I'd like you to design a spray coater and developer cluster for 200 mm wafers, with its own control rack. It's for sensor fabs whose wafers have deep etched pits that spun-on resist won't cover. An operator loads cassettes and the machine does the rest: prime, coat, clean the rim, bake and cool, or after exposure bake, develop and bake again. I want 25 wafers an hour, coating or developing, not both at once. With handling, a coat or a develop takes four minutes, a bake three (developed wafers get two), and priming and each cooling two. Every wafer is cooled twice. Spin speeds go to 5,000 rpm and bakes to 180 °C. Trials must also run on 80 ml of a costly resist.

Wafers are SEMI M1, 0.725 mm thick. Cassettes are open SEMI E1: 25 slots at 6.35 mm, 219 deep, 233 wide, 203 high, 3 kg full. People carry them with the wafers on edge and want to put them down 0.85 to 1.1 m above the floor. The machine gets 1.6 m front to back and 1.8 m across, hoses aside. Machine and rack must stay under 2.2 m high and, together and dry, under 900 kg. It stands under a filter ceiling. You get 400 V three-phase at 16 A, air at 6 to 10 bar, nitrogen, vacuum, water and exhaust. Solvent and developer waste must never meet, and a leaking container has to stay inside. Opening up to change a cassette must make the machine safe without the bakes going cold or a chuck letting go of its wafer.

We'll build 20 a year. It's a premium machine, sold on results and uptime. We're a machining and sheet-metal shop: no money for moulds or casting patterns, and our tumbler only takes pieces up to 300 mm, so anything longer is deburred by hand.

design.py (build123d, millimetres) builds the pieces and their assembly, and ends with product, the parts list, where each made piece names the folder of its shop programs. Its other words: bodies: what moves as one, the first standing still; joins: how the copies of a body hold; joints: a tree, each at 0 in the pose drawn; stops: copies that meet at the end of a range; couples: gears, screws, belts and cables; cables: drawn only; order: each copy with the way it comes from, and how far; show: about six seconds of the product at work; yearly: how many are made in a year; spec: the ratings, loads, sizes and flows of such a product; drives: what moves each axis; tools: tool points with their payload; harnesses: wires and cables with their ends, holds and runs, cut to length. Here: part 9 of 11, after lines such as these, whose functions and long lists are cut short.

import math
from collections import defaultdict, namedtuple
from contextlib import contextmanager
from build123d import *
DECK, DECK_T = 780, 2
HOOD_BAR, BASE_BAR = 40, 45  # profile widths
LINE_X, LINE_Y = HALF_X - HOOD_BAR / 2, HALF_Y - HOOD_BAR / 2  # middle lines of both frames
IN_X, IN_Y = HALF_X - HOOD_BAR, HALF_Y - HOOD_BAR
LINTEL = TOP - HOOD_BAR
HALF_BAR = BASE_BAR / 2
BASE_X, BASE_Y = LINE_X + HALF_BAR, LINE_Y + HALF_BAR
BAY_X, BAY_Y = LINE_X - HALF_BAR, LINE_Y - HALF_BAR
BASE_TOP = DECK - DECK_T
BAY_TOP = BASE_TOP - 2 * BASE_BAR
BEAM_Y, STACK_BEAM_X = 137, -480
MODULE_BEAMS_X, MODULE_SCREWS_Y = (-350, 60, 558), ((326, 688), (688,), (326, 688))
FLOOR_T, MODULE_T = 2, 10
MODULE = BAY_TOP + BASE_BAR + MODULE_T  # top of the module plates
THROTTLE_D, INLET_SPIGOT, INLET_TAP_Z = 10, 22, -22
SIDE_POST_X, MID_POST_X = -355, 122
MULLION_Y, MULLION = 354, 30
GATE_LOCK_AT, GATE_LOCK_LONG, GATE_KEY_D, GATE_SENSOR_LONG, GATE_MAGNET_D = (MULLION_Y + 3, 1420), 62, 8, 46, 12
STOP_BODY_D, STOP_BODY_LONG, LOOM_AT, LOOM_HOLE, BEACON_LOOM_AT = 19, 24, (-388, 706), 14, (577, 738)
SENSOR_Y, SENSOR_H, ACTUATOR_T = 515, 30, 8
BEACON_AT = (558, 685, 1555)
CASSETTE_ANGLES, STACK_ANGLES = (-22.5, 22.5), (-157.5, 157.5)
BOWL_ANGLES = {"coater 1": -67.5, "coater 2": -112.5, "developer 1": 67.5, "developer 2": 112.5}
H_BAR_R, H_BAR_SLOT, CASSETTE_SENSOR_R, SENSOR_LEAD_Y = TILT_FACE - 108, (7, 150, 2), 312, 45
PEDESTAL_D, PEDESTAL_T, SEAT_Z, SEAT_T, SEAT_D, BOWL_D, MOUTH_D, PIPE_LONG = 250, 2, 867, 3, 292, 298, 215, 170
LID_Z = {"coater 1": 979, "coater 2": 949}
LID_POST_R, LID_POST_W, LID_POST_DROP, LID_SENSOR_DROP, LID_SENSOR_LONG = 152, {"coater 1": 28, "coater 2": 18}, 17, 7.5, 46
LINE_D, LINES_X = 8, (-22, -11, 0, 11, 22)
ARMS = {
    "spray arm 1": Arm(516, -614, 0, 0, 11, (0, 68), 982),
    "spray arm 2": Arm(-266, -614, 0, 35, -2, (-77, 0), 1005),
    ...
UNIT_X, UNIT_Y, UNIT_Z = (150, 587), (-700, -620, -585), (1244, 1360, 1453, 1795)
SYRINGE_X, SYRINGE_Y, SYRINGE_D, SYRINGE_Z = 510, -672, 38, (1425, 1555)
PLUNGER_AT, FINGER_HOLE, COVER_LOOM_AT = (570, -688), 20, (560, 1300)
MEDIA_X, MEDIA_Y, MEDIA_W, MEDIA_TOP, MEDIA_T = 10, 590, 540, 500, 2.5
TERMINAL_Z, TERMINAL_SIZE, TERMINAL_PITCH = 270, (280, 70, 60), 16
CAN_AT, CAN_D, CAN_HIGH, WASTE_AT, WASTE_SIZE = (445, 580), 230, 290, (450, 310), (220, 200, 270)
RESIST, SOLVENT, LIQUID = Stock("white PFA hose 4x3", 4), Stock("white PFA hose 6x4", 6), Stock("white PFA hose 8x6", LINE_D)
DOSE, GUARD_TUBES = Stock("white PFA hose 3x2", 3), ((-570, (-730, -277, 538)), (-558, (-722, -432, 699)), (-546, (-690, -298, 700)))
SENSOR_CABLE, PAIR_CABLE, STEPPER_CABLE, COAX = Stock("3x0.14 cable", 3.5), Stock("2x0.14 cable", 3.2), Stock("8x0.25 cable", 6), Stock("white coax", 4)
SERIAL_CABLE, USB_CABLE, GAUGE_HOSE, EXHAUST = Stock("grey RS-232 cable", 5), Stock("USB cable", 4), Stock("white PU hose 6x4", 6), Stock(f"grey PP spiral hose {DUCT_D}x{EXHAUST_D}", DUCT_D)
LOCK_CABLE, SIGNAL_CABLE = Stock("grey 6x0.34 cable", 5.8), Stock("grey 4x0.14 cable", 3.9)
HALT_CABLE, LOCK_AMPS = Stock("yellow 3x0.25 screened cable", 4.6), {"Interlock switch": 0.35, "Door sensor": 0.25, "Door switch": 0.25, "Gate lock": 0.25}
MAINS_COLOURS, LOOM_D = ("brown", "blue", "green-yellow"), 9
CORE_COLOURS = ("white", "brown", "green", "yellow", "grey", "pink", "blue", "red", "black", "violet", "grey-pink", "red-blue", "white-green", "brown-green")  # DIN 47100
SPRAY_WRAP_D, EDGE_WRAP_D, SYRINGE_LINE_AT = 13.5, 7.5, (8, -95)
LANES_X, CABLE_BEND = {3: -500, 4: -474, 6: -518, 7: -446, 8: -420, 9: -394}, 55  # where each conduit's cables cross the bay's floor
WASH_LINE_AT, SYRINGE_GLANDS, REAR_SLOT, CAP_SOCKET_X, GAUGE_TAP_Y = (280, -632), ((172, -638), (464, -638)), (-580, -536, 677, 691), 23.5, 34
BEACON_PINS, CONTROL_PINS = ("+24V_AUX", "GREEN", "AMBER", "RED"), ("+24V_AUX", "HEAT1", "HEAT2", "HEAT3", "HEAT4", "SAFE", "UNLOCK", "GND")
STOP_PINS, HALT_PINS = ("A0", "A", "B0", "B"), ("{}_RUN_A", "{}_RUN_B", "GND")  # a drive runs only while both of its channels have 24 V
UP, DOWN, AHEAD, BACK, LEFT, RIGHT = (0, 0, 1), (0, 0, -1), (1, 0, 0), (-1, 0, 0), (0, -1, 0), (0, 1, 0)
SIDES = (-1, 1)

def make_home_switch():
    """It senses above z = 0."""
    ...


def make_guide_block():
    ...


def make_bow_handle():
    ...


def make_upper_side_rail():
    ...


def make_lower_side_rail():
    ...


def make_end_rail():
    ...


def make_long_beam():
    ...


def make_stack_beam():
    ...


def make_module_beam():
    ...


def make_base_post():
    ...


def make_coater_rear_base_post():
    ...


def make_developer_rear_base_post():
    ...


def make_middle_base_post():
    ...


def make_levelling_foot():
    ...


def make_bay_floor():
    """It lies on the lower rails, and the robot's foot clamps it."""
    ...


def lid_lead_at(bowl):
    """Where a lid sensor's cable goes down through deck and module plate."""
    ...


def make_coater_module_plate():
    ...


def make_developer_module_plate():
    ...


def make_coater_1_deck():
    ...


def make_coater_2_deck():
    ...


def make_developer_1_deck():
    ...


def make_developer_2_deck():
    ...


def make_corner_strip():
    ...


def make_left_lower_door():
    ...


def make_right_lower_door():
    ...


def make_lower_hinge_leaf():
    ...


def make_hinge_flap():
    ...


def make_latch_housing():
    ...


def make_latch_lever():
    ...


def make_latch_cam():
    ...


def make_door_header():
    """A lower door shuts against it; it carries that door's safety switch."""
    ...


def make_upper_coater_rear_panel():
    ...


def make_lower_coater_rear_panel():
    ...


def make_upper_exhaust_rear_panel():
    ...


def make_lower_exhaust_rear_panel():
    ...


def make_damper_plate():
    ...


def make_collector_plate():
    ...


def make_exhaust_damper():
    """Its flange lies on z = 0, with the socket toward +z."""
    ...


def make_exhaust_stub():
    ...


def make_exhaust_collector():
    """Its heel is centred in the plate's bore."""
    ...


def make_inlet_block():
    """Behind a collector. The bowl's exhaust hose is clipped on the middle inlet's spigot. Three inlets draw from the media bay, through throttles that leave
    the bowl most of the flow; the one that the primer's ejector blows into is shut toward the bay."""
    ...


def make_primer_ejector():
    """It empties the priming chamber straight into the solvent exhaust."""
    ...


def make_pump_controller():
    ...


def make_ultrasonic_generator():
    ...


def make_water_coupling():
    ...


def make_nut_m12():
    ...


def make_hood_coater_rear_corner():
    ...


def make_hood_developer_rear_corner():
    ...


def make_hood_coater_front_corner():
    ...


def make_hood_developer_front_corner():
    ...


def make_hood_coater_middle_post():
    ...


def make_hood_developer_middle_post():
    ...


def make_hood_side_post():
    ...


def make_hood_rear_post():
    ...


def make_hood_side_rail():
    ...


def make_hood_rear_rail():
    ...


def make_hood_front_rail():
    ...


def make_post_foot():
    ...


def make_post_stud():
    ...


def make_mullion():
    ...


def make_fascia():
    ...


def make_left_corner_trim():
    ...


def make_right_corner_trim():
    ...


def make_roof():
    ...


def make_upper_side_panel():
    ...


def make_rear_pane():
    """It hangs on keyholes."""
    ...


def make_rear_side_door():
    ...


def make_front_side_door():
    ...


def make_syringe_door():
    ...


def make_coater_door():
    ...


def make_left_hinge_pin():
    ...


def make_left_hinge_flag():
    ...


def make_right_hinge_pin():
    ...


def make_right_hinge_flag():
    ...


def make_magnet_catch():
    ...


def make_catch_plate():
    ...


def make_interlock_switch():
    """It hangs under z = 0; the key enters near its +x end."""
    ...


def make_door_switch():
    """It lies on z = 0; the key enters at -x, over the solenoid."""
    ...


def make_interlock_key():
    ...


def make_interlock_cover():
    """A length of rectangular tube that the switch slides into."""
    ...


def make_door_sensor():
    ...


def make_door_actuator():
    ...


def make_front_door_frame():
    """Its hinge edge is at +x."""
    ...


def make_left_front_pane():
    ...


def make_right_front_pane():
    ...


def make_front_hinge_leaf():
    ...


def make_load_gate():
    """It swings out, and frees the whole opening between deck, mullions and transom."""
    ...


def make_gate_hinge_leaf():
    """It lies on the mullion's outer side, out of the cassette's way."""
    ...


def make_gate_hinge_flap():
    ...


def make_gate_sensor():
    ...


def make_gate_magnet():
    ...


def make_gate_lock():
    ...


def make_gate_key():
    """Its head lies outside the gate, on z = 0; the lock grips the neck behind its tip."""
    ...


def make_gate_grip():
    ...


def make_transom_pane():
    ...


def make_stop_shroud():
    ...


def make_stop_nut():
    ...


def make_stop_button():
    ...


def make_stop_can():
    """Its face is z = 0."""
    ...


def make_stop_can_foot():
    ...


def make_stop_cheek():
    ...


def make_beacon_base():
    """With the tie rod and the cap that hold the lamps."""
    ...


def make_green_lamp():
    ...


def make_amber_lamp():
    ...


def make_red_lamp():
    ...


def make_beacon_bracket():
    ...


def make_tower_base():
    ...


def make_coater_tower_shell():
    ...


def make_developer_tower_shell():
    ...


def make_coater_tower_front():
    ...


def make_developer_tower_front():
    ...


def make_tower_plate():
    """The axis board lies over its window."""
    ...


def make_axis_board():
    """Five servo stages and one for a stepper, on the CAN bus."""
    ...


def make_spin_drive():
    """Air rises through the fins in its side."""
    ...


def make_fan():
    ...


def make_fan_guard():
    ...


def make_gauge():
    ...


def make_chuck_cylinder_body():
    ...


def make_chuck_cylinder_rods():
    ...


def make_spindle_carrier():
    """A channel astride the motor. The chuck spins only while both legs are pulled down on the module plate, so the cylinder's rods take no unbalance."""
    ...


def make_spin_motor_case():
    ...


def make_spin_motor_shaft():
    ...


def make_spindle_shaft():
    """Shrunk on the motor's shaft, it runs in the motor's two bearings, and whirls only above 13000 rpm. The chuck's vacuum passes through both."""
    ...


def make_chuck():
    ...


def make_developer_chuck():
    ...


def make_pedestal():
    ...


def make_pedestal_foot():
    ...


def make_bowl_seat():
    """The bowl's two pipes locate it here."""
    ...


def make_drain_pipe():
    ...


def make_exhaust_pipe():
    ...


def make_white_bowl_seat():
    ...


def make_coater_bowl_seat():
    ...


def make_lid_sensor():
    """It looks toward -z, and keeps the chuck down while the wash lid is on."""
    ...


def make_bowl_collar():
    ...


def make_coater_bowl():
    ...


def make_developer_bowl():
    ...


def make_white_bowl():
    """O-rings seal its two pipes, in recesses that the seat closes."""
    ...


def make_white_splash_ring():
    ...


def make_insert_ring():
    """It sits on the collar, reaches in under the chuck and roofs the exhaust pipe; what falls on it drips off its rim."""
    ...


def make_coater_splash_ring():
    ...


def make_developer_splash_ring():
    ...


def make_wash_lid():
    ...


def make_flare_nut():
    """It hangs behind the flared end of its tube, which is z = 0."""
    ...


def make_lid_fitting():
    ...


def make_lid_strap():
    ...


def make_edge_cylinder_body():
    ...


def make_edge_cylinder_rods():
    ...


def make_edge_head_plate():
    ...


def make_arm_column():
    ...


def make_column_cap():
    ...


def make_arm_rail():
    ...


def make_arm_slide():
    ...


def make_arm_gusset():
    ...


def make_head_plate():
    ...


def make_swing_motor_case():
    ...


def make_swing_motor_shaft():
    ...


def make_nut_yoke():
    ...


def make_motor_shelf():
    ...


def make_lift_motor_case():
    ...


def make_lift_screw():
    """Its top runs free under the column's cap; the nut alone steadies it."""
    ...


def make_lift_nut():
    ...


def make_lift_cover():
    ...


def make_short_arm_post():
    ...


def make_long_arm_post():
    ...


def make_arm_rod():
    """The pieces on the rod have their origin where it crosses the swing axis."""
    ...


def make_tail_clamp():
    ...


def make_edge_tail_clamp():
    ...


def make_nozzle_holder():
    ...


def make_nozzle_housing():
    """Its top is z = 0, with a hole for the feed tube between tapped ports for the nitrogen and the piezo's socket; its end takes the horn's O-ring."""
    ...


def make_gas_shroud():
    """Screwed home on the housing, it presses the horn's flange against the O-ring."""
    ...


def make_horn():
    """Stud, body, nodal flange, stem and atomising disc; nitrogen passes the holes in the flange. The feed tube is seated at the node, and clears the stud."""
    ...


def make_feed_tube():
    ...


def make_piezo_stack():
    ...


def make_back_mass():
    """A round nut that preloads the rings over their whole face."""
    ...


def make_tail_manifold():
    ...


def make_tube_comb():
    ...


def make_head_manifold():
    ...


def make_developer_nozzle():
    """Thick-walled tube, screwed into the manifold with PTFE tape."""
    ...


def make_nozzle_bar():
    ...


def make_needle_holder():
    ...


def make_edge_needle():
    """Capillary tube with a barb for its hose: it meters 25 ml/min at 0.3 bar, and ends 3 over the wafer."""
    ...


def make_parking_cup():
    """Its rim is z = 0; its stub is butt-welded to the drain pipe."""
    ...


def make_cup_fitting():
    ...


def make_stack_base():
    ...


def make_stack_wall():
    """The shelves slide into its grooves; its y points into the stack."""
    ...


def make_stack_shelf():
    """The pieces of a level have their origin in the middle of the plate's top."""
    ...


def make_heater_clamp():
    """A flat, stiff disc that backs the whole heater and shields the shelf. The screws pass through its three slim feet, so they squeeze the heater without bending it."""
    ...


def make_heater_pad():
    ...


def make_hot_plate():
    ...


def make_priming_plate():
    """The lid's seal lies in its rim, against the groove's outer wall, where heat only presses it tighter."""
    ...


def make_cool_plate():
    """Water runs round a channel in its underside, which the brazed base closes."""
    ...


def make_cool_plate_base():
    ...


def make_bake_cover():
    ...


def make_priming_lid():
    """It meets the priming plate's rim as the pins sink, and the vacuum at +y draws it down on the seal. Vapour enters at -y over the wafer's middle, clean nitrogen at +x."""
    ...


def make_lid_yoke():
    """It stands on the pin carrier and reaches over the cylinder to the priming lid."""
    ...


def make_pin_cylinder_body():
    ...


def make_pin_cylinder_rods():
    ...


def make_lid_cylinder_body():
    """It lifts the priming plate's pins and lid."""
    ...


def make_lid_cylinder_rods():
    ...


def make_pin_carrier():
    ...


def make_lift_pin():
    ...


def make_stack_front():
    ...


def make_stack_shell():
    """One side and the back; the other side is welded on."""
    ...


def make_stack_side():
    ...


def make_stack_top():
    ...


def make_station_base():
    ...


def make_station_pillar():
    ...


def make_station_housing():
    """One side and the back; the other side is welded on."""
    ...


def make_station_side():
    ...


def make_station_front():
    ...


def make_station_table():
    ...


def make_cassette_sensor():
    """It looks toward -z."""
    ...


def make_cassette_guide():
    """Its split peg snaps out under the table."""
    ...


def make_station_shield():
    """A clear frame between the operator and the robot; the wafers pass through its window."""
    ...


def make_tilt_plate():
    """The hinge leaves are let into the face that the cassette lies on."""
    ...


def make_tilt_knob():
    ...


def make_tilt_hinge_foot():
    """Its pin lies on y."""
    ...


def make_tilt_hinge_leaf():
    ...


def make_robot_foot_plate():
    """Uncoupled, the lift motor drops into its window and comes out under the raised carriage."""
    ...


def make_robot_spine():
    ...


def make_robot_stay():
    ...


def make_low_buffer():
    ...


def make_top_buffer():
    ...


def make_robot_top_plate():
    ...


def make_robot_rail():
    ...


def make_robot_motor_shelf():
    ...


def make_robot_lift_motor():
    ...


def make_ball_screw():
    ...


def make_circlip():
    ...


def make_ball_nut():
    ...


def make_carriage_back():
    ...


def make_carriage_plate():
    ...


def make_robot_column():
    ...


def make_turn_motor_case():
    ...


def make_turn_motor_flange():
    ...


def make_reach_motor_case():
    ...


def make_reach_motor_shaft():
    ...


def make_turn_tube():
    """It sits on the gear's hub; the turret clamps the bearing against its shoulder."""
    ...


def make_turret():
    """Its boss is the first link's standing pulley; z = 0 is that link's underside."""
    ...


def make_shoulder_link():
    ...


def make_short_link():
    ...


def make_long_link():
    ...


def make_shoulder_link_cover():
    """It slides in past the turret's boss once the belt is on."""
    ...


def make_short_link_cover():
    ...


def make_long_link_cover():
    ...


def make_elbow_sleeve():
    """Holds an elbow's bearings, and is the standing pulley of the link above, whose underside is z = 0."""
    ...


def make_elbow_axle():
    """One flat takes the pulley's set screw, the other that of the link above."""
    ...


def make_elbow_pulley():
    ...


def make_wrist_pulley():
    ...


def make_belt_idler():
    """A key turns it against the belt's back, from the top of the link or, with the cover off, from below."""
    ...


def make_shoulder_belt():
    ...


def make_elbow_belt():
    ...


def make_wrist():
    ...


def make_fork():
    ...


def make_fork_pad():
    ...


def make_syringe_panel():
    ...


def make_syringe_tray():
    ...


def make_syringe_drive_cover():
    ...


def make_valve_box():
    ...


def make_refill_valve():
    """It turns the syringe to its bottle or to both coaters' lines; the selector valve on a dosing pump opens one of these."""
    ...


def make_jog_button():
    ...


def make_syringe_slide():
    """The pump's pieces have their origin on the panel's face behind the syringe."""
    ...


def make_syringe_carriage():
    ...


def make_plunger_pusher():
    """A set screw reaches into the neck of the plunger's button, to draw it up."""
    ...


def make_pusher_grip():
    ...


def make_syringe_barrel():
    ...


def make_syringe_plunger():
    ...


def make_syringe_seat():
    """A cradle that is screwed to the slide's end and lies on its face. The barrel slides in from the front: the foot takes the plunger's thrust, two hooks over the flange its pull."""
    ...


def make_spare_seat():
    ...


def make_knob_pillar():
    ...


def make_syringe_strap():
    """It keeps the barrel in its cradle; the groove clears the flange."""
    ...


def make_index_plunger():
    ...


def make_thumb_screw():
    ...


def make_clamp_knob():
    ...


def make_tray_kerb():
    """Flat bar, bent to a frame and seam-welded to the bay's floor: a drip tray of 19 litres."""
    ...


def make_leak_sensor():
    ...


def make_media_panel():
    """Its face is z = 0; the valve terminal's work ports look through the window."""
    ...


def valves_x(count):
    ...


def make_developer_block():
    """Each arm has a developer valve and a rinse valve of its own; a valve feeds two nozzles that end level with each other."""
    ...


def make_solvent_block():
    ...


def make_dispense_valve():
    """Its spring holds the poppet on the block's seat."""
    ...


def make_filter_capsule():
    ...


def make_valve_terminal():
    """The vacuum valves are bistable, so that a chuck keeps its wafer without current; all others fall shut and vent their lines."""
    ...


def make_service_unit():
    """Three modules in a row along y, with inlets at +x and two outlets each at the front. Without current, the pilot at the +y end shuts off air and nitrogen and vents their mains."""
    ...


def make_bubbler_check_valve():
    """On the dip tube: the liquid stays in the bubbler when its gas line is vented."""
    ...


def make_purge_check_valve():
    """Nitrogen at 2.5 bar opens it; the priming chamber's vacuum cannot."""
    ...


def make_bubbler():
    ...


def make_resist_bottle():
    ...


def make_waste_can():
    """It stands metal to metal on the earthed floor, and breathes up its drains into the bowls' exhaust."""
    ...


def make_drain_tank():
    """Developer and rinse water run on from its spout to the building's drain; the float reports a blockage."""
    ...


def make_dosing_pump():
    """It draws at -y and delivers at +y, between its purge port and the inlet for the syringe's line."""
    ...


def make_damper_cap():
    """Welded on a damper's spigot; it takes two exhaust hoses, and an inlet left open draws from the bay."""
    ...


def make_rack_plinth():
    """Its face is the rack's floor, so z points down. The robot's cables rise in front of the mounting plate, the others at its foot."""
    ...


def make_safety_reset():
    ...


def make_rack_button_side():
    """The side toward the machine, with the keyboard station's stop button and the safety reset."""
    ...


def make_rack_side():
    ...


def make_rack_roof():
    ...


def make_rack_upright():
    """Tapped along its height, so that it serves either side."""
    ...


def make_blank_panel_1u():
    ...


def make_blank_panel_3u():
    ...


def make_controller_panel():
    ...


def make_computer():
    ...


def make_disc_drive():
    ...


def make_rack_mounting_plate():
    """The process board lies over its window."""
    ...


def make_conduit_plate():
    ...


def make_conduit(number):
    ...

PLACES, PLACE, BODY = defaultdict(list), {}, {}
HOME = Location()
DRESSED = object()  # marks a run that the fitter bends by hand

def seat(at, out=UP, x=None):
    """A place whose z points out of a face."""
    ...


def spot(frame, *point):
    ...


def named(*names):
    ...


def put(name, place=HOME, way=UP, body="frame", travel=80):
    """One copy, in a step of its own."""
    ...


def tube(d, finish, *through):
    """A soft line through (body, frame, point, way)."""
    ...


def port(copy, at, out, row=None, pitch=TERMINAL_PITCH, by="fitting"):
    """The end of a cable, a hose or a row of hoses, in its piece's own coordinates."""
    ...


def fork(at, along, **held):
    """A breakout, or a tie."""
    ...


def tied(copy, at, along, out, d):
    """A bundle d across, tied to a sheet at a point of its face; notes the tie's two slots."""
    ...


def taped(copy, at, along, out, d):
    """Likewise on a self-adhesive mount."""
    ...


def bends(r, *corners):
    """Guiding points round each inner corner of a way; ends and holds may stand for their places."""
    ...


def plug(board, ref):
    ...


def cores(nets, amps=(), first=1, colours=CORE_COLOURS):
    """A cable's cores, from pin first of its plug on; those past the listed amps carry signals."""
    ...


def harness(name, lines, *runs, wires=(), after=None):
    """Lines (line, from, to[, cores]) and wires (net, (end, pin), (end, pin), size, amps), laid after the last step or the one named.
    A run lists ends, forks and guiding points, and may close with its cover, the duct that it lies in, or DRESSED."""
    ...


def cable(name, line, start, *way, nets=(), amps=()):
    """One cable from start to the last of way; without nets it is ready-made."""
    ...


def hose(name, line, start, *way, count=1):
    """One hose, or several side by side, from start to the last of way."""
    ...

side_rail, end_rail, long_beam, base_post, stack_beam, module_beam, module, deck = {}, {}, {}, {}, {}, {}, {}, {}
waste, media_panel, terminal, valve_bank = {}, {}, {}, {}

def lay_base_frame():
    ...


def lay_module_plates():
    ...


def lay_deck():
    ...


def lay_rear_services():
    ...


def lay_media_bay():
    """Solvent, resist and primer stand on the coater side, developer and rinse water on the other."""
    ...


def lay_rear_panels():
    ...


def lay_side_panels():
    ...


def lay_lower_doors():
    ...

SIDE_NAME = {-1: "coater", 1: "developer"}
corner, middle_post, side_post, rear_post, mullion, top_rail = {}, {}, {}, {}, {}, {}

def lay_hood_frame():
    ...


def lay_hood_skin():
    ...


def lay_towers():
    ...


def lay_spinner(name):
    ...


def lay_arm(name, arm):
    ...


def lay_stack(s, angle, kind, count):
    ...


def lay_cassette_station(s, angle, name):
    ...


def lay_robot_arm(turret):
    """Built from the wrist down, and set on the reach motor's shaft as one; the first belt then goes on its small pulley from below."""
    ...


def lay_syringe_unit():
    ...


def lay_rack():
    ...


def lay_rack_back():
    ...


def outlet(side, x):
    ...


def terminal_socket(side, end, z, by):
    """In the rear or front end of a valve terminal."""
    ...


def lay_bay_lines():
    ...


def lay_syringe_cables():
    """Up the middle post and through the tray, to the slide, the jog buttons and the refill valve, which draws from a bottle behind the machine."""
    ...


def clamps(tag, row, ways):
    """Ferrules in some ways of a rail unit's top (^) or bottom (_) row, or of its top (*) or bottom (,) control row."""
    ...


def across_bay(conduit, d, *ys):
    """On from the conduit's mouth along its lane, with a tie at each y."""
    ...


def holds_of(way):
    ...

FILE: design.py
def lay_sensor_cables(side):
    """The float switch, the cassette's sensor and the tray's leak sensor go to the valve terminal's inputs."""
    number = SIDES.index(side) + 1
    float_switch, eye = port(waste[side], (72, -55, WASTE_SIZE[2] + 22), UP, by="lead"), port(f"Cassette sensor-{number}", (0, 0, 48), UP, by="lead")
    beam = taped(long_beam["Upper", side], (420, side * (BEAM_Y - HALF_BAR), BAY_TOP + 9), UP, (0, -side, 0), SENSOR_CABLE.d)
    for k, (name, end, line, nets, way) in enumerate((
        ("float", float_switch, PAIR_CABLE, ("+24V", f"FULL{number}"), [(315, side * 545, 400), (470, side * 425, 500)]),
        ("cassette sensor", eye, SENSOR_CABLE, ("+24V", "GND", f"CASSETTE{number}"), [(305, side * 520, 310), (300, side * 230, 390), (390, side * 118, 590), beam, spot(PLACE[f"Station base-{number}"], CASSETTE_SENSOR_R, -side * SENSOR_LEAD_Y, DECK)]),
    )):
        z = 22 - 18 * k
        held = tied(media_panel[side], (245, side * MEDIA_Y, TERMINAL_Z + z), AHEAD, (0, side, 0), line.d)
        cable(f"{name} {number}", line, terminal_socket(side, 1, z, "M8 3"), held, (292, side * (MEDIA_Y + 2), TERMINAL_Z + z + 5), *way, end, nets=nets)
    cable(f"leak sensor {number}", SENSOR_CABLE, terminal_socket(side, 1, -28, "M8 3"), port(f"Leak sensor-{number}", (0, 0, 10), UP, by="lead"), nets=("+24V", "GND", f"LEAK{number}"))


def lay_lid_sensor_cables():
    """Both sensors share a four-pole plug at the valve terminal."""
    z, side, d = -14, -1, SENSOR_CABLE.d
    socket, held = terminal_socket(side, 1, z, "M8 4"), tied(media_panel[side], (262, side * MEDIA_Y, 390), UP, LEFT, 2 * d)
    split = tied(media_panel[side], (262, side * MEDIA_Y, 480), UP, LEFT, 2 * d)
    sensors = [port(sensor, (0, 0, LID_SENSOR_LONG), UP, by="lead") for sensor in named("Lid sensor")]
    holes = [[(*lid_lead_at(bowl), level) for level in (MODULE - MODULE_T - 20, DECK)] for bowl in LID_Z]
    beam = taped(module_beam[side][1], (MODULE_BEAMS_X[1] + 14, side * 625, BAY_TOP), BACK, DOWN, d)
    lines = [(SENSOR_CABLE, socket, sensor, [["+24V", "1", "1", "brown", 0.02], ["GND", "3", "2", "blue", 0.02], [f"LID{k}", str(2 * k), "3", "black", 0.02]]) for k, sensor in enumerate(sensors, 1)]
    harness("lid sensors", lines, (socket, (262, side * (MEDIA_Y + 28), TERMINAL_Z + 25), held, split, "ties"), (split, *holes[0], sensors[0]), (split, beam, *holes[1], sensors[1]))


def guard_cable(number, k, guards, start, first):
    """The cable to guard k. Each channel enters a guard at pin 1 or 3, leaves at 2 or 4, and comes back from the last guard over pins 7 and 8."""
    leaves, back = (2, 7, 4, 8, 5, 6) if k else range(first, first + 6), (2, 4) if guards[k] is guards[-1] else (7, 8)
    nets = [(f"GUARD{number}A{k}", 1, 0.02), (f"GUARD{number}A", back[0], 0.02), (f"GUARD{number}B{k}", 3, 0.02), (f"GUARD{number}B", back[1], 0.02)]
    locks = round(sum(LOCK_AMPS.get(guard["on"].rpartition("-")[0], 0) for guard in guards[k:]), 2)
    nets += [(f"LOCK{number}", 5, locks), ("GND", 6, locks)]
    return (LOCK_CABLE, guards[k - 1] if k else start, guards[k],
            [[net, str(pin), str(to), colour, amps] for (net, to, amps), pin, colour in zip(nets, leaves, CORE_COLOURS)])


def lay_safety_loom(side):
    """Up the side post and along the top rails. Two channels pass the stop button, and two all guards of this side in turn, the lower door's first."""
    number, inward, d = SIDES.index(side) + 1, (0, -side, 0), LOOM_D
    first, hole, thin = 10 * number - 9, (LOOM_AT[0], side * LOOM_AT[1]), 6
    start = clamps("A1", "_", range(first, first + 10))
    socket = lambda copy, at, out, by: {**port(copy, at, out, by=by), "fitted_in_place": True, "keyed": "label"}
    locks = [socket(f"Interlock switch-{k}", (-66, 0, -30), BACK, "M12 8") for k in ((1, 4), (2, 3))[side > 0]]
    guards = [*locks, socket(f"Door sensor-{number}", (0, side * 53, -SENSOR_H / 2), (0, side, 0), "M8 8")]
    button = port(f"Stop button-{4 - number}", (0, 0, -STOP_BODY_LONG), DOWN, by="lead")

    floor = across_bay(7, d, 280, 80, -160, -400, -600) if side < 0 else across_bay(6, d, 467, 600)
    post = [taped(side_post[side], (SIDE_POST_X, side * IN_Y, z), UP, inward, d) for z in (900, 1170, 1440, 1710)]
    rail = [taped(top_rail[0, side], (x, side * IN_Y, LINTEL + 20), AHEAD, inward, d) for x in (-240, -60, 90, 330, 450)]
    front = taped(top_rail[1, 0], (IN_X, side * 665, LINTEL + 20), inward, BACK, thin)
    down = [taped(corner[1, side], (IN_X, side * (LINE_Y - 10), z), DOWN, BACK, thin) for z in (1700, 1420, 1180, 1000)[:3 + (side > 0)]]
    under = taped(side_rail["Upper", side], (hole[0], side * BAY_Y, BASE_TOP - BASE_BAR), UP, inward, d)
    rising = [taped(base_post[-1, side], (BASE_BAR - BAY_X, side * (BAY_Y + 10), z), UP, AHEAD, d) for z in (290, 520)]
    runs = [(start, *floor, *rising, (-460, side * LOOM_AT[1], 630), under, "ties"),
            (under, (*hole, DECK), *post, *bends(CABLE_BEND, post[-1], (SIDE_POST_X, *rail[0]["at"][1:]), rail[0]), *rail, DRESSED, "ties"),
            (rail[0], locks[0]), (rail[4], front), (front, guards[2]), (rail[4], down[0])]
    lines = [(SIGNAL_CABLE, start, button, cores([f"STOP{number}{net}" for net in STOP_PINS], first=first))]
    if side < 0:
        guards.append(port("Door switch-1", (15, 8, 11), AHEAD, RIGHT, 2.5, "spring"))
        to_door = [taped(middle_post[side], (MID_POST_X - 8, -IN_Y, z), DOWN, inward, LOCK_CABLE.d) for z in (1680, 1490, 1300)]
        runs += [(rail[2], (165, -IN_Y + 5, 1750), (230, -LINE_Y + 15, 1675), (335, -LINE_Y, 1730), locks[1]), (*down, button),
                 (rail[2], (50, -IN_Y + 14, 1795), (95, -IN_Y + 6, 1740), *to_door, (122, -IN_Y + 20, 1215), guards[3])]
    else:
        guards.append(socket("Gate lock-1", (0, 0, GATE_LOCK_LONG), UP, "M12 8"))
        lamps, beacon = plug("Process board-1", "J4"), port("Beacon base-1", (0, 0, 0), DOWN, AHEAD, 2.5, "spring")
        past = taped(top_rail[1, 0], (IN_X, 470, LINTEL + 20), inward, BACK, thin)
        to_gate = [taped(mullion[1], (LINE_X, MULLION_Y + MULLION / 2, z), DOWN, RIGHT, thin) for z in (1720, 1560)]
        runs += [(rail[3], (400, LINE_Y - 20, LINTEL - 20), locks[1]), (guards[2], (IN_X - 10, 640, LINTEL - 20), (IN_X - 40, 605, LINTEL - 15), (IN_X - 22, 535, LINTEL + 8), past, (IN_X - 4, 420, LINTEL + 10), (IN_X, 380, LINTEL - 35), *to_gate, (520, 365, 1500), guards[3]), (lamps, holds_of(floor)[0]),
                 (down[0], (*BEACON_LOOM_AT, BEACON_AT[2]), *down[1:], (535, 660, 920), button), (down[1], (560, 710, 1385), beacon)]
        lines.append((SIGNAL_CABLE, lamps, beacon, cores(BEACON_PINS, [0.1] * 4)))
    guards.insert(0, socket(f"Gate sensor-{number}", (0, 0, GATE_SENSOR_LONG), UP, "M12 8"))
    to_front = [taped(module_beam[side][0], (MODULE_BEAMS_X[0] + 14, side * y, BAY_TOP), inward, DOWN, d) for y in (540, 300)]
    to_front += [taped(long_beam["Upper", side], (x, side * (BEAM_Y + 14), BAY_TOP), AHEAD, DOWN, d) for x in (-200, 0, 200, 370)]
    runs.append((under, (-375, side * 685, 665), *to_front, guards[0], "ties"))
    harness(f"{SIDE_NAME[side]} safety", lines + [guard_cable(number, k, guards, start, first + 4) for k in range(len(guards))], *runs)


# ---------------------------------------------------------------- layout: exhaust and loose tubes


def lay_exhaust_ducts():
    """The coaters' go to their collectors, the developers' and the stacks' to dampers."""
    def cap(number, side):
        return port(f"Damper cap-{number}", (side * CAP_SOCKET_X, 0, -70), DOWN)

    pipes = [port(pipe, (0, 0, -PIPE_LONG), DOWN) for pipe in named("Exhaust pipe")]
    bowls, stacks = pipes[:len(BOWL_ANGLES)], pipes[len(BOWL_ANGLES):]
    collectors = [port(f"Inlet block-{k}", (0, 0, -42 - INLET_SPIGOT), DOWN) for k in (1, 2)]
    for k, way in enumerate((
        (bowls[0], (145, -485, 545), (0, -395, 505), collectors[0]), (bowls[1], (-230, -470, 580), collectors[1]),
        (bowls[2], (360, 415, 505), (90, 330, 420), (-280, 370, 410), cap(2, 1)), (bowls[3], (-10, 520, 525), (-190, 505, 390), cap(1, -1)),
        (stacks[0], (-400, 125, 445), cap(3, 1)), (stacks[1], (-405, 245, 470), cap(3, -1)),
    ), 1):
        hose(f"exhaust {k}", EXHAUST, *way)


def lay_syringe_lines():
    """From the syringe to the refill valve, and from there in loops that follow the spray arms, down to the selector valves on the dosing pumps."""
    def valve(y, z):
        return port("Refill valve-1", (-18, y, z), BACK)

    def pump(number):
        return port(f"Dosing pump-{number}", (11, 18, 65), RIGHT)

    def window(arm, x):
        return [(arm.x + x, arm.y - 74, z) for z in (DECK, BAY_TOP)]

    gland, tip = (UNIT_X[0] + 35, SYRINGE_Y + 10), port("Syringe barrel-1", (0, 0, SYRINGE_Z[0] - 40), DOWN)
    hose("syringe outlet", DOSE, tip, (470, SYRINGE_Y, 1364), (270, SYRINGE_Y, 1415), (*gland, UNIT_Z[1]), (*gland, UNIT_Z[0]), valve(0, 54))
    first, second = ARMS["spray arm 1"], ARMS["spray arm 2"]
    post = taped(middle_post[-1], (MID_POST_X + HOOD_BAR / 2, -LINE_Y - 8, 1075), DOWN, AHEAD, RESIST.d)
    held = taped(corner[1, -1], (IN_X, -IN_Y - 8, 930), DOWN, BACK, RESIST.d)
    rail = [taped(side_rail["Upper", -1], (x, -BAY_Y - 8, BAY_TOP), BACK, DOWN, RESIST.d) for x in (360, 160, -40)]
    hose("syringe line 1", RESIST, valve(0, 66), (165, -660, 1178), post, (257, -740, 1000), (400, -738, 948), (535, -735, 1000), held, (560, -715, 825), *window(first, -28), *rail, pump(1))
    clamp = PLACE["Tail clamp-2"]
    held = fork(spot(clamp, *SYRINGE_LINE_AT, 0), UP, by="Tail clamp-2")
    hose("syringe line 2", RESIST, valve(10, 66), (180, -666, 1145), (92, -690, 1060), (-65, -690, 904), (-195, -695, 1005), held, spot(clamp, -8, -102, 40), spot(clamp, -24, -102, 0), *window(second, -26), pump(2))


def lay_soft_lines():
    """The wash lid's line, which is unscrewed before the lid is put away, and the guard tubes in which the purge and refill lines leave the machine."""
    white, z = "white plastic", sum(REAR_SLOT[2:]) / 2 - 2
    tube(SOLVENT.d, white, ("coater 1 lid", PLACE["Lid fitting-1"], (0, 0, 30), UP), *[("frame", HOME, (*WASH_LINE_AT, level), DOWN) for level in (LID_Z["coater 1"] - 10, MODULE - MODULE_T)],
         ("frame", HOME, outlet(-1, valves_x(2)[1])["at"], DOWN))
    for y, end in GUARD_TUBES:
        tube(LINE_D, white, *[("frame", HOME, point, way) for point, way in (((-BAY_X, y, z), BACK), ((-BASE_X - 8, y, z), BACK), (end, RIGHT))])
        put("Flare nut", seat(end, RIGHT), BACK)
    x, level = COVER_LOOM_AT  # the syringe drive's spiral-wrapped service loop
    tube(14, "black plastic", *[("frame", HOME, point, way) for point, way in (((UNIT_X[1] - 6, -600, 1425), AHEAD), ((616, -588, 1370), DOWN), ((590, -556, level), BACK), ((x, UNIT_Y[2] - 4, level), LEFT))])


lay_base_frame()
lay_rear_services()
lay_rack()
lay_media_bay()
lay_bay_lines()
lay_module_plates()
lay_deck()
lay_robot_arm("Turret-1")
for bowl_name in BOWL_ANGLES:
    lay_spinner(bowl_name)
for arm_name in ARMS:
    lay_arm(arm_name, ARMS[arm_name])
lay_stack(-1, STACK_ANGLES[0], "hot", 4)
lay_stack(1, STACK_ANGLES[1], "cool", 2)
lay_cassette_station(-1, CASSETTE_ANGLES[0], "cassette 1")
lay_cassette_station(1, CASSETTE_ANGLES[1], "cassette 2")
for bay_side in SIDES:
    lay_sensor_cables(bay_side)
lay_lid_sensor_cables()
lay_exhaust_ducts()
lay_towers()
lay_hood_frame()
lay_syringe_unit()
lay_syringe_cables()
lay_syringe_lines()
lay_lower_doors()
lay_hood_skin()
lay_rear_panels()
lay_rack_back()
lay_side_panels()
lay_soft_lines()


def copies(name, piece):
    return [place * piece for place in PLACES[name]]

if __name__ == "__main__":
    assembly = Compound(children=[
        *copies("End rail", make_end_rail()),  # End rail
        *copies("Long beam", make_long_beam()),  # Long beam
        *copies("Lower side rail", make_lower_side_rail()),  # Lower side rail
        *copies("Levelling foot", make_levelling_foot()),  # Levelling foot
        *copies("Bay floor", make_bay_floor()),  # Bay floor
        *copies("Tray kerb", make_tray_kerb()),  # Tray kerb
        *copies("Media panel", make_media_panel()),  # Media panel
        *copies("Base post", make_base_post()),  # Base post
        *copies("Coater rear base post", make_coater_rear_base_post()),  # Coater rear base post
        *copies("Developer rear base post", make_developer_rear_base_post()),  # Developer rear base post
        *copies("Middle base post", make_middle_base_post()),  # Middle base post
        *copies("Robot spine", make_robot_spine()),  # Robot spine
        *copies("Robot motor shelf", make_robot_motor_shelf()),  # Robot motor shelf
        *copies("Home switch", make_home_switch()),  # Home switch
        *copies("Low buffer", make_low_buffer()),  # Low buffer
        *copies("Robot rail", make_robot_rail()),  # Robot rail
        *copies("Guide block", make_guide_block()),  # Guide block
        *copies("Carriage back", make_carriage_back()),  # Carriage back
        *copies("Robot lift motor", make_robot_lift_motor()),  # Robot lift motor
        *copies("Ball screw", make_ball_screw()),  # Ball screw
        *copies("Carriage plate", make_carriage_plate()),  # Carriage plate
        *copies("Ball nut", make_ball_nut()),  # Ball nut
        *copies("Turn motor case", make_turn_motor_case()),  # Turn motor case
        *copies("Turn motor flange", make_turn_motor_flange()),  # Turn motor flange
        *copies("Turn tube", make_turn_tube()),  # Turn tube
        *copies("Robot column", make_robot_column()),  # Robot column
        *copies("Robot top plate", make_robot_top_plate()),  # Robot top plate
        *copies("Circlip", make_circlip()),  # Circlip
        *copies("Top buffer", make_top_buffer()),  # Top buffer
        *copies("Robot foot plate", make_robot_foot_plate()),  # Robot foot plate
        *copies("Robot stay", make_robot_stay()),  # Robot stay
        *copies("Turret", make_turret()),  # Turret
        *copies("Reach motor case", make_reach_motor_case()),  # Reach motor case
        *copies("Reach motor shaft", make_reach_motor_shaft()),  # Reach motor shaft
        *copies("Stack beam", make_stack_beam()),  # Stack beam
        *copies("Module beam", make_module_beam()),  # Module beam
        *copies("Upper side rail", make_upper_side_rail()),  # Upper side rail
        *copies("Conduit plate", make_conduit_plate()),  # Conduit plate
        *copies("Damper plate", make_damper_plate()),  # Damper plate
        *copies("Exhaust damper", make_exhaust_damper()),  # Exhaust damper
        *copies("Water coupling", make_water_coupling()),  # Water coupling
        *copies("Nut M12", make_nut_m12()),  # Nut M12
        *copies("Collector plate", make_collector_plate()),  # Collector plate
        *copies("Exhaust collector", make_exhaust_collector()),  # Exhaust collector
        *copies("Inlet block", make_inlet_block()),  # Inlet block
        *copies("Primer ejector", make_primer_ejector()),  # Primer ejector
        *copies("Pump controller", make_pump_controller()),  # Pump controller
        *copies("Ultrasonic generator", make_ultrasonic_generator()),  # Ultrasonic generator
        *copies("Service unit", make_service_unit()),  # Service unit
        *copies("Damper cap", make_damper_cap()),  # Damper cap
        *copies("Valve terminal", make_valve_terminal()),  # Valve terminal
        *copies("Solvent block", make_solvent_block()),  # Solvent block
        *copies("Dispense valve", make_dispense_valve()),  # Dispense valve
        *copies("Filter capsule", make_filter_capsule()),  # Filter capsule
        *copies("Waste can", make_waste_can()),  # Waste can
        *copies("Drain tank", make_drain_tank()),  # Drain tank
        *copies("Leak sensor", make_leak_sensor()),  # Leak sensor
        *copies("Developer block", make_developer_block()),  # Developer block
        *copies("Dosing pump", make_dosing_pump()),  # Dosing pump
        *copies("Resist bottle", make_resist_bottle()),  # Resist bottle
        *copies("Bubbler", make_bubbler()),  # Bubbler
        *copies("Bubbler check valve", make_bubbler_check_valve()),  # Bubbler check valve
        *copies("Purge check valve", make_purge_check_valve()),  # Purge check valve
        *copies("Coater module plate", make_coater_module_plate()),  # Coater module plate
        *copies("Developer module plate", make_developer_module_plate()),  # Developer module plate
        *copies("Coater 1 deck", make_coater_1_deck()),  # Coater 1 deck
        *copies("Coater 2 deck", make_coater_2_deck()),  # Coater 2 deck
        *copies("Developer 1 deck", make_developer_1_deck()),  # Developer 1 deck
        *copies("Developer 2 deck", make_developer_2_deck()),  # Developer 2 deck
        *copies("Wrist", make_wrist()),  # Wrist
        *copies("Fork", make_fork()),  # Fork
        *copies("Fork pad", make_fork_pad()),  # Fork pad
        *copies("Elbow axle", make_elbow_axle()),  # Elbow axle
        *copies("Short link", make_short_link()),  # Short link
        *copies("Elbow sleeve", make_elbow_sleeve()),  # Elbow sleeve
        *copies("Wrist pulley", make_wrist_pulley()),  # Wrist pulley
        *copies("Shoulder belt", make_shoulder_belt()),  # Shoulder belt
        *copies("Short link cover", make_short_link_cover()),  # Short link cover
        *copies("Long link", make_long_link()),  # Long link
        *copies("Elbow pulley", make_elbow_pulley()),  # Elbow pulley
        *copies("Elbow belt", make_elbow_belt()),  # Elbow belt
        *copies("Long link cover", make_long_link_cover()),  # Long link cover
        *copies("Shoulder link", make_shoulder_link()),  # Shoulder link
        *copies("Shoulder link cover", make_shoulder_link_cover()),  # Shoulder link cover
        *copies("Belt idler", make_belt_idler()),  # Belt idler
        *copies("Chuck cylinder body", make_chuck_cylinder_body()),  # Chuck cylinder body
        *copies("Chuck cylinder rods", make_chuck_cylinder_rods()),  # Chuck cylinder rods
        *copies("Spin motor case", make_spin_motor_case()),  # Spin motor case
        *copies("Spin motor shaft", make_spin_motor_shaft()),  # Spin motor shaft
        *copies("Spindle shaft", make_spindle_shaft()),  # Spindle shaft
        *copies("Spindle carrier", make_spindle_carrier()),  # Spindle carrier
        *copies("Chuck", make_chuck()),  # Chuck
        *copies("Developer chuck", make_developer_chuck()),  # Developer chuck
        *copies("Bowl seat", make_bowl_seat()),  # Bowl seat
        *copies("White bowl seat", make_white_bowl_seat()),  # White bowl seat
        *copies("Coater bowl seat", make_coater_bowl_seat()),  # Coater bowl seat
        *copies("Lid sensor", make_lid_sensor()),  # Lid sensor
        *copies("Flare nut", make_flare_nut()),  # Flare nut
        *copies("Pedestal", make_pedestal()),  # Pedestal
        *copies("Pedestal foot", make_pedestal_foot()),  # Pedestal foot
        *copies("White bowl", make_white_bowl()),  # White bowl
        *copies("Drain pipe", make_drain_pipe()),  # Drain pipe
        *copies("Exhaust pipe", make_exhaust_pipe()),  # Exhaust pipe
        *copies("Insert ring", make_insert_ring()),  # Insert ring
        *copies("White splash ring", make_white_splash_ring()),  # White splash ring
        *copies("Wash lid", make_wash_lid()),  # Wash lid
        *copies("Lid strap", make_lid_strap()),  # Lid strap
        *copies("Lid fitting", make_lid_fitting()),  # Lid fitting
        *copies("Coater bowl", make_coater_bowl()),  # Coater bowl
        *copies("Bowl collar", make_bowl_collar()),  # Bowl collar
        *copies("Coater splash ring", make_coater_splash_ring()),  # Coater splash ring
        *copies("Developer bowl", make_developer_bowl()),  # Developer bowl
        *copies("Developer splash ring", make_developer_splash_ring()),  # Developer splash ring
        *copies("Cup fitting", make_cup_fitting()),  # Cup fitting
        *copies("Parking cup", make_parking_cup()),  # Parking cup
        *copies("Arm column", make_arm_column()),  # Arm column
        *copies("Motor shelf", make_motor_shelf()),  # Motor shelf
        *copies("Arm rail", make_arm_rail()),  # Arm rail
        *copies("Arm slide", make_arm_slide()),  # Arm slide
        *copies("Nut yoke", make_nut_yoke()),  # Nut yoke
        *copies("Lift motor case", make_lift_motor_case()),  # Lift motor case
        *copies("Lift screw", make_lift_screw()),  # Lift screw
        *copies("Lift nut", make_lift_nut()),  # Lift nut
        *copies("Column cap", make_column_cap()),  # Column cap
        *copies("Arm gusset", make_arm_gusset()),  # Arm gusset
        *copies("Lift cover", make_lift_cover()),  # Lift cover
        *copies("Head plate", make_head_plate()),  # Head plate
        *copies("Swing motor case", make_swing_motor_case()),  # Swing motor case
        *copies("Swing motor shaft", make_swing_motor_shaft()),  # Swing motor shaft
        *copies("Short arm post", make_short_arm_post()),  # Short arm post
        *copies("Arm rod", make_arm_rod()),  # Arm rod
        *copies("Tail clamp", make_tail_clamp()),  # Tail clamp
        *copies("Nozzle holder", make_nozzle_holder()),  # Nozzle holder
        *copies("Horn", make_horn()),  # Horn
        *copies("Piezo stack", make_piezo_stack()),  # Piezo stack
        *copies("Back mass", make_back_mass()),  # Back mass
        *copies("Feed tube", make_feed_tube()),  # Feed tube
        *copies("Nozzle housing", make_nozzle_housing()),  # Nozzle housing
        *copies("Gas shroud", make_gas_shroud()),  # Gas shroud
        *copies("Long arm post", make_long_arm_post()),  # Long arm post
        *copies("Tail manifold", make_tail_manifold()),  # Tail manifold
        *copies("Tube comb", make_tube_comb()),  # Tube comb
        *copies("Head manifold", make_head_manifold()),  # Head manifold
        *copies("Developer nozzle", make_developer_nozzle()),  # Developer nozzle
        *copies("Nozzle bar", make_nozzle_bar()),  # Nozzle bar
        *copies("Edge cylinder body", make_edge_cylinder_body()),  # Edge cylinder body
        *copies("Edge cylinder rods", make_edge_cylinder_rods()),  # Edge cylinder rods
        *copies("Edge head plate", make_edge_head_plate()),  # Edge head plate
        *copies("Edge tail clamp", make_edge_tail_clamp()),  # Edge tail clamp
        *copies("Needle holder", make_needle_holder()),  # Needle holder
        *copies("Edge needle", make_edge_needle()),  # Edge needle
        *copies("Stack base", make_stack_base()),  # Stack base
        *copies("Stack wall", make_stack_wall()),  # Stack wall
        *copies("Stack shelf", make_stack_shelf()),  # Stack shelf
        *copies("Heater clamp", make_heater_clamp()),  # Heater clamp
        *copies("Heater pad", make_heater_pad()),  # Heater pad
        *copies("Hot plate", make_hot_plate()),  # Hot plate
        *copies("Priming plate", make_priming_plate()),  # Priming plate
        *copies("Pin cylinder body", make_pin_cylinder_body()),  # Pin cylinder body
        *copies("Pin cylinder rods", make_pin_cylinder_rods()),  # Pin cylinder rods
        *copies("Lid cylinder body", make_lid_cylinder_body()),  # Lid cylinder body
        *copies("Lid cylinder rods", make_lid_cylinder_rods()),  # Lid cylinder rods
        *copies("Pin carrier", make_pin_carrier()),  # Pin carrier
        *copies("Lift pin", make_lift_pin()),  # Lift pin
        *copies("Bake cover", make_bake_cover()),  # Bake cover
        *copies("Priming lid", make_priming_lid()),  # Priming lid
        *copies("Lid yoke", make_lid_yoke()),  # Lid yoke
        *copies("Stack shell", make_stack_shell()),  # Stack shell
        *copies("Stack side", make_stack_side()),  # Stack side
        *copies("Stack front", make_stack_front()),  # Stack front
        *copies("Stack top", make_stack_top()),  # Stack top
        *copies("Bow handle", make_bow_handle()),  # Bow handle
        *copies("Cool plate base", make_cool_plate_base()),  # Cool plate base
        *copies("Cool plate", make_cool_plate()),  # Cool plate
        *copies("Station base", make_station_base()),  # Station base
        *copies("Station pillar", make_station_pillar()),  # Station pillar
        *copies("Station housing", make_station_housing()),  # Station housing
        *copies("Station side", make_station_side()),  # Station side
        *copies("Station front", make_station_front()),  # Station front
        *copies("Station table", make_station_table()),  # Station table
        *copies("Cassette sensor", make_cassette_sensor()),  # Cassette sensor
        *copies("Cassette guide", make_cassette_guide()),  # Cassette guide
        *copies("Station shield", make_station_shield()),  # Station shield
        *copies("Tilt hinge foot", make_tilt_hinge_foot()),  # Tilt hinge foot
        *copies("Tilt hinge leaf", make_tilt_hinge_leaf()),  # Tilt hinge leaf
        *copies("Tilt plate", make_tilt_plate()),  # Tilt plate
        *copies("Tilt knob", make_tilt_knob()),  # Tilt knob
        *copies("Tower base", make_tower_base()),  # Tower base
        *copies("Tower plate", make_tower_plate()),  # Tower plate
        *copies("Spin drive", make_spin_drive()),  # Spin drive
        *copies("Axis board", make_axis_board()),  # Axis board
        *copies("Coater tower shell", make_coater_tower_shell()),  # Coater tower shell
        *copies("Coater tower front", make_coater_tower_front()),  # Coater tower front
        *copies("Fan", make_fan()),  # Fan
        *copies("Fan guard", make_fan_guard()),  # Fan guard
        *copies("Gauge", make_gauge()),  # Gauge
        *copies("Developer tower shell", make_developer_tower_shell()),  # Developer tower shell
        *copies("Developer tower front", make_developer_tower_front()),  # Developer tower front
        *copies("Post foot", make_post_foot()),  # Post foot
        *copies("Hood coater rear corner", make_hood_coater_rear_corner()),  # Hood coater rear corner
        *copies("Hood coater front corner", make_hood_coater_front_corner()),  # Hood coater front corner
        *copies("Hood side post", make_hood_side_post()),  # Hood side post
        *copies("Hood coater middle post", make_hood_coater_middle_post()),  # Hood coater middle post
        *copies("Hood rear post", make_hood_rear_post()),  # Hood rear post
        *copies("Post stud", make_post_stud()),  # Post stud
        *copies("Mullion", make_mullion()),  # Mullion
        *copies("Hood developer rear corner", make_hood_developer_rear_corner()),  # Hood developer rear corner
        *copies("Hood developer front corner", make_hood_developer_front_corner()),  # Hood developer front corner
        *copies("Hood developer middle post", make_hood_developer_middle_post()),  # Hood developer middle post
        *copies("Load gate", make_load_gate()),  # Load gate
        *copies("Gate grip", make_gate_grip()),  # Gate grip
        *copies("Gate lock", make_gate_lock()),  # Gate lock
        *copies("Gate key", make_gate_key()),  # Gate key
        *copies("Gate magnet", make_gate_magnet()),  # Gate magnet
        *copies("Gate hinge leaf", make_gate_hinge_leaf()),  # Gate hinge leaf
        *copies("Gate hinge flap", make_gate_hinge_flap()),  # Gate hinge flap
        *copies("Gate sensor", make_gate_sensor()),  # Gate sensor
        *copies("Transom pane", make_transom_pane()),  # Transom pane
        *copies("Hood side rail", make_hood_side_rail()),  # Hood side rail
        *copies("Hood rear rail", make_hood_rear_rail()),  # Hood rear rail
        *copies("Hood front rail", make_hood_front_rail()),  # Hood front rail
        *copies("Syringe panel", make_syringe_panel()),  # Syringe panel
        *copies("Spare seat", make_spare_seat()),  # Spare seat
        *copies("Syringe tray", make_syringe_tray()),  # Syringe tray
        *copies("Valve box", make_valve_box()),  # Valve box
        *copies("Syringe drive cover", make_syringe_drive_cover()),  # Syringe drive cover
        *copies("Syringe slide", make_syringe_slide()),  # Syringe slide
        *copies("Syringe carriage", make_syringe_carriage()),  # Syringe carriage
        *copies("Syringe seat", make_syringe_seat()),  # Syringe seat
        *copies("Syringe barrel", make_syringe_barrel()),  # Syringe barrel
        *copies("Syringe plunger", make_syringe_plunger()),  # Syringe plunger
        *copies("Plunger pusher", make_plunger_pusher()),  # Plunger pusher
        *copies("Pusher grip", make_pusher_grip()),  # Pusher grip
        *copies("Knob pillar", make_knob_pillar()),  # Knob pillar
        *copies("Thumb screw", make_thumb_screw()),  # Thumb screw
        *copies("Clamp knob", make_clamp_knob()),  # Clamp knob
        *copies("Syringe strap", make_syringe_strap()),  # Syringe strap
        *copies("Index plunger", make_index_plunger()),  # Index plunger
        *copies("Refill valve", make_refill_valve()),  # Refill valve
        *copies("Jog button", make_jog_button()),  # Jog button
        *copies("Beacon bracket", make_beacon_bracket()),  # Beacon bracket
        *copies("Beacon base", make_beacon_base()),  # Beacon base
        *copies("Green lamp", make_green_lamp()),  # Green lamp
        *copies("Amber lamp", make_amber_lamp()),  # Amber lamp
        *copies("Red lamp", make_red_lamp()),  # Red lamp
        *copies("Stop can foot", make_stop_can_foot()),  # Stop can foot
        *copies("Stop can", make_stop_can()),  # Stop can
        *copies("Stop shroud", make_stop_shroud()),  # Stop shroud
        *copies("Stop button", make_stop_button()),  # Stop button
        *copies("Stop nut", make_stop_nut()),  # Stop nut
        *copies("Safety reset", make_safety_reset()),  # Safety reset
        *copies("Door sensor", make_door_sensor()),  # Door sensor
        *copies("Door actuator", make_door_actuator()),  # Door actuator
        *copies("Front door frame", make_front_door_frame()),  # Front door frame
        *copies("Front hinge leaf", make_front_hinge_leaf()),  # Front hinge leaf
        *copies("Hinge flap", make_hinge_flap()),  # Hinge flap
        *copies("Left front pane", make_left_front_pane()),  # Left front pane
        *copies("Catch plate", make_catch_plate()),  # Catch plate
        *copies("Left corner trim", make_left_corner_trim()),  # Left corner trim
        *copies("Stop cheek", make_stop_cheek()),  # Stop cheek
        *copies("Right front pane", make_right_front_pane()),  # Right front pane
        *copies("Right corner trim", make_right_corner_trim()),  # Right corner trim
        *copies("Fascia", make_fascia()),  # Fascia
        *copies("Upper side panel", make_upper_side_panel()),  # Upper side panel
        *copies("Rear pane", make_rear_pane()),  # Rear pane
        *copies("Interlock switch", make_interlock_switch()),  # Interlock switch
        *copies("Interlock cover", make_interlock_cover()),  # Interlock cover
        *copies("Magnet catch", make_magnet_catch()),  # Magnet catch
        *copies("Rear side door", make_rear_side_door()),  # Rear side door
        *copies("Left hinge pin", make_left_hinge_pin()),  # Left hinge pin
        *copies("Left hinge flag", make_left_hinge_flag()),  # Left hinge flag
        *copies("Door switch", make_door_switch()),  # Door switch
        *copies("Interlock key", make_interlock_key()),  # Interlock key
        *copies("Right hinge pin", make_right_hinge_pin()),  # Right hinge pin
        *copies("Right hinge flag", make_right_hinge_flag()),  # Right hinge flag
        *copies("Front side door", make_front_side_door()),  # Front side door
        *copies("Coater door", make_coater_door()),  # Coater door
        *copies("Syringe door", make_syringe_door()),  # Syringe door
        *copies("Roof", make_roof()),  # Roof
        *copies("Door header", make_door_header()),  # Door header
        *copies("Left lower door", make_left_lower_door()),  # Left lower door
        *copies("Lower hinge leaf", make_lower_hinge_leaf()),  # Lower hinge leaf
        *copies("Latch housing", make_latch_housing()),  # Latch housing
        *copies("Latch lever", make_latch_lever()),  # Latch lever
        *copies("Latch cam", make_latch_cam()),  # Latch cam
        *copies("Corner strip", make_corner_strip()),  # Corner strip
        *copies("Right lower door", make_right_lower_door()),  # Right lower door
        *copies("Lower coater rear panel", make_lower_coater_rear_panel()),  # Lower coater rear panel
        *copies("Upper coater rear panel", make_upper_coater_rear_panel()),  # Upper coater rear panel
        *copies("Lower exhaust rear panel", make_lower_exhaust_rear_panel()),  # Lower exhaust rear panel
        *copies("Upper exhaust rear panel", make_upper_exhaust_rear_panel()),  # Upper exhaust rear panel
        *copies("Exhaust stub", make_exhaust_stub()),  # Exhaust stub
        *copies("Conduit 10", make_conduit(10)),  # Conduit 10
        *copies("Conduit 9", make_conduit(9)),  # Conduit 9
        *copies("Conduit 8", make_conduit(8)),  # Conduit 8
        *copies("Conduit 7", make_conduit(7)),  # Conduit 7
        *copies("Conduit 6", make_conduit(6)),  # Conduit 6
        *copies("Conduit 5", make_conduit(5)),  # Conduit 5
        *copies("Conduit 4", make_conduit(4)),  # Conduit 4
        *copies("Conduit 3", make_conduit(3)),  # Conduit 3
        *copies("Conduit 2", make_conduit(2)),  # Conduit 2
        *copies("Conduit 1", make_conduit(1)),  # Conduit 1
        *copies("Rack plinth", make_rack_plinth()),  # Rack plinth
        *copies("Rack side", make_rack_side()),  # Rack side
        *copies("Rack button side", make_rack_button_side()),  # Rack button side
        *copies("Rack upright", make_rack_upright()),  # Rack upright
        *copies("Rack mounting plate", make_rack_mounting_plate()),  # Rack mounting plate
        *copies("Rack roof", make_rack_roof()),  # Rack roof
        *copies("Blank panel 3U", make_blank_panel_3u()),  # Blank panel 3U
        *copies("Controller panel", make_controller_panel()),  # Controller panel
        *copies("Blank panel 1U", make_blank_panel_1u()),  # Blank panel 1U
        *copies("Computer", make_computer()),  # Computer
        *copies("Disc drive", make_disc_drive()),  # Disc drive
